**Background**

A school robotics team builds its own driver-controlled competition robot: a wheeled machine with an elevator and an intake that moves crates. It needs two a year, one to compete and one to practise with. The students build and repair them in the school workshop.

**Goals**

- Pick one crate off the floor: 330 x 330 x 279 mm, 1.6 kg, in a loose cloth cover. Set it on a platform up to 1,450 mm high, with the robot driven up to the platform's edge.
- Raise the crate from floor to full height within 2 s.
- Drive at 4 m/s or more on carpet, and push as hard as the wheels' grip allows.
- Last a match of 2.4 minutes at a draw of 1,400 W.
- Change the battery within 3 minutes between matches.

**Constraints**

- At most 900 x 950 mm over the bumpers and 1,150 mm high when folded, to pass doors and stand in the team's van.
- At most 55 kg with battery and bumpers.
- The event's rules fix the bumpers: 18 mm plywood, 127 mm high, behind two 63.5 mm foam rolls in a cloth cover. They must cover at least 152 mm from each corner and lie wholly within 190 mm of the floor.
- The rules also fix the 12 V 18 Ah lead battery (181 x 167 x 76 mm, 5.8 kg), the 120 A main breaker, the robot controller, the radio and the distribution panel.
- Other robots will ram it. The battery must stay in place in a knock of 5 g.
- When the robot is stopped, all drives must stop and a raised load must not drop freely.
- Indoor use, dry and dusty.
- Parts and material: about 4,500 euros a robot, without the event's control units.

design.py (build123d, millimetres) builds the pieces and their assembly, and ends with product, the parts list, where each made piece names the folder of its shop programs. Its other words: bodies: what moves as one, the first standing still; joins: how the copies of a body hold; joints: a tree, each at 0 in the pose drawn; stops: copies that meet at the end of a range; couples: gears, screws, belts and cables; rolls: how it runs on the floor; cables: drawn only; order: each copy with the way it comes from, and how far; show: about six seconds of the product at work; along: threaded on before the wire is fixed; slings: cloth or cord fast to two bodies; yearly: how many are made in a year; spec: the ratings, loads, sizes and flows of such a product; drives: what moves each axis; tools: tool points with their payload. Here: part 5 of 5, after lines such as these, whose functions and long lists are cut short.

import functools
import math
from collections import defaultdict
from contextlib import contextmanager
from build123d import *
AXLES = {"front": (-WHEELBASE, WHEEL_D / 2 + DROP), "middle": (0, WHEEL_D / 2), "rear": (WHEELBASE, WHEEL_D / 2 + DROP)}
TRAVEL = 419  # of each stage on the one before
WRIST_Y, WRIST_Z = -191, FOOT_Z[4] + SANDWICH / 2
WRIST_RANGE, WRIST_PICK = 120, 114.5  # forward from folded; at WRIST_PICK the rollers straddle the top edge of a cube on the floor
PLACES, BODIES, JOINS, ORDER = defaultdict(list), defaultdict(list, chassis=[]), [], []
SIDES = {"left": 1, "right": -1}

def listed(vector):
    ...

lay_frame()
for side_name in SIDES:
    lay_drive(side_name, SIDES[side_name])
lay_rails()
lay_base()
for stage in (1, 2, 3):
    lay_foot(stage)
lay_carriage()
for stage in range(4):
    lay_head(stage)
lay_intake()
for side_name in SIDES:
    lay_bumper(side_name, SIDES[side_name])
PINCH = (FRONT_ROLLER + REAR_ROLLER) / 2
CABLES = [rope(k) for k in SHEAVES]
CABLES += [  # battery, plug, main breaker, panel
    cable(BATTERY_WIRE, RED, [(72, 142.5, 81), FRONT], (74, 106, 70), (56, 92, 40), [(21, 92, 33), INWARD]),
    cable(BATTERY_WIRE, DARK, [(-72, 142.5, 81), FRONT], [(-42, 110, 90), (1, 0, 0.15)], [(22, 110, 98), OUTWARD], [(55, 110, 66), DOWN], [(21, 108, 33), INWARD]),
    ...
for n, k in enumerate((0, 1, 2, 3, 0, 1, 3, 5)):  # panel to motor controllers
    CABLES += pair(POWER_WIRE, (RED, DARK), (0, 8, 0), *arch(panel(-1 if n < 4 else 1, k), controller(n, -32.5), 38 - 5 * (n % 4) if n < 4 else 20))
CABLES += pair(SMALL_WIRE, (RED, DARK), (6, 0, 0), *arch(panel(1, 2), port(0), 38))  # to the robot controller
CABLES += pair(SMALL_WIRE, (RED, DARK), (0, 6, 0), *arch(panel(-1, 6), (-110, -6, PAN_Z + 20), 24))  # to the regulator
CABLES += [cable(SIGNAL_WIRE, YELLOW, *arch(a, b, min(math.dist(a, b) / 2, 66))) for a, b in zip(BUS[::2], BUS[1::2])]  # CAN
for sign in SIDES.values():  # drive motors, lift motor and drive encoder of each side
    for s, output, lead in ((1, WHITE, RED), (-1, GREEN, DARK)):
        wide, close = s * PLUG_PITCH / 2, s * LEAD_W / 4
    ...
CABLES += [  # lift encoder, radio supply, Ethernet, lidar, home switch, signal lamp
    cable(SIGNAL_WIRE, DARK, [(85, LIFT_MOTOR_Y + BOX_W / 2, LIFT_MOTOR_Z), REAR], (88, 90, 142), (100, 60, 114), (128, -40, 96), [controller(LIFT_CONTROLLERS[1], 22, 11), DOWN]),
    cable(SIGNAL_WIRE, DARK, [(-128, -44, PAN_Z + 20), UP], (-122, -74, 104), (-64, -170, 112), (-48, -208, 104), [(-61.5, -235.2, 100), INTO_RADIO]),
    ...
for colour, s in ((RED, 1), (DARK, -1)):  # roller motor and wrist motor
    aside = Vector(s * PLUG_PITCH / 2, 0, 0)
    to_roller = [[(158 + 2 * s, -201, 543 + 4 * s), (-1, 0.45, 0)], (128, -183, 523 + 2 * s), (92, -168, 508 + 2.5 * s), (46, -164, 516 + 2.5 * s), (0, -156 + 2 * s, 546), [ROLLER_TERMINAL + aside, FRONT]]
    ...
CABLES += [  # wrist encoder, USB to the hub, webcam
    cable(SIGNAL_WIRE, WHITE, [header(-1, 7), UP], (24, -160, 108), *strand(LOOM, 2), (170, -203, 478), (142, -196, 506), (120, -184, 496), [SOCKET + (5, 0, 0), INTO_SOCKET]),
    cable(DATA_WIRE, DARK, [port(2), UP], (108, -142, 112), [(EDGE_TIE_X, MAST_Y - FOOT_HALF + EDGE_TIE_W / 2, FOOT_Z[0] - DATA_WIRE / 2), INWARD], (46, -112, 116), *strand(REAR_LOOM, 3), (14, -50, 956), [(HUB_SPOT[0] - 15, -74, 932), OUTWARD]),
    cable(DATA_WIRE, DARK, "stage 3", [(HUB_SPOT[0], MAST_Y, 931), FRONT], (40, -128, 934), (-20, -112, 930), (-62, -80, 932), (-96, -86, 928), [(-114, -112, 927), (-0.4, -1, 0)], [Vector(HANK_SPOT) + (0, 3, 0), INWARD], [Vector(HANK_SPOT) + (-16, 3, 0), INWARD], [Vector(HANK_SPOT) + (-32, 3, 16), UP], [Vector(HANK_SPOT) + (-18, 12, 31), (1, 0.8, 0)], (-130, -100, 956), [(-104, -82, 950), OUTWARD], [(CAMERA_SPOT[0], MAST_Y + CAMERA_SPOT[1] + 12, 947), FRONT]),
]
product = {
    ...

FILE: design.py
    "tools": [{"on": "Front roller shaft-1", "at": listed((0, WRIST_Y + PINCH.X, WRIST_Z + PINCH.Y)), "payload_kg": 1.6}],
    "rolls": {"along": [0, -1, 0], "wheels": [[f"{name} {axle} wheel", f"Wheel tread-{3 * n + k}"] for n, name in enumerate(SIDES) for k, axle in enumerate(AXLES, 1)]},
    "slings": [["Front cable chain-1", "stage 3", "carriage"], ["Rear cable chain-1", "stage 3", "chassis"]],
    # Rails: 12 V, 120 A from the battery through its plug and the main breaker to the panel (13 mm2); the breaker's red button cuts all drives, and is for a robot whose lift is down.
    #   From the panel: 12 V, 40 A to each of seven motor controllers and 20 A to the wrist's (5.3 mm2), 10 A to the robot controller and 20 A to the regulator (1.3 mm2).
    #   12 V, 2 A from the regulator to the radio; 5 V, 2 A from the robot controller to sensors and USB, and 12 V to the signal lamp.
    # Motors: four drive motors and two lift motors, each on its own controller (5.3 mm2); roller motor (5.3 mm2) and wrist motor (1.3 mm2) through both cable chains.
    #   The controllers (100 A peak) limit the drive, lift and roller motors to 55 A, which the plugs bear for good and the thermal breakers for the seconds of a start or a push.
    #   They brake their motors, and slow the lift to 0.2 m/s before its stops; the wrist's worm locks itself.
    #   One CAN pair runs from the robot controller through all eight to the panel.
    # Sensors: drive and lift encoders to their motor controllers; wrist encoder (through both chains), home switch, lidar and signal lamp to the robot controller's headers;
    #   webcam to the hub, and that by USB through the rear chain; radio by Ethernet. The stop button is at the driver's station: it, or a lost radio link,
    #   disables all outputs, and the controllers then short their motors, so that stage 1 sinks at 0.1 m/s.
    #   The lift is zeroed at its home switch, and then the wrist by folding it at low current until it stalls on its buffer.
    # Ropes: three of 2.4 mm UHMWPE, each from a head, over the sheave of the next stage, to an adjuster in the foot of the one after; the knots are left out
    "cables": CABLES,
    "order": ORDER,  # "wound" and "threaded": chains are laid on and closed, the belt is slipped over, cloth is wrapped, cable chains are hung
    "show": [
        {"move": {"wrist": WRIST_PICK}, "seconds": 1},
        {"move": {"roll": 300, "front roller": -1080}, "seconds": 1},  # draws the cloth in
        {"move": {"wrist": 60}, "seconds": 0.6},
        {"move": {"stage 1": TRAVEL}, "seconds": 1.4},
        {"move": {"wrist": 90, "front roller": 0}, "seconds": 0.7},  # lets the cube go
        {"move": {"stage 1": 0, "roll": 0}, "seconds": 1.4},
        {"move": {"wrist": 0}, "seconds": 0.8},
    ],
    "spec": {"grams": 46000, "volts": 12, "watts": 1400, "run_hours": 0.04},  # the mass, with battery and bumpers, is an estimate
}
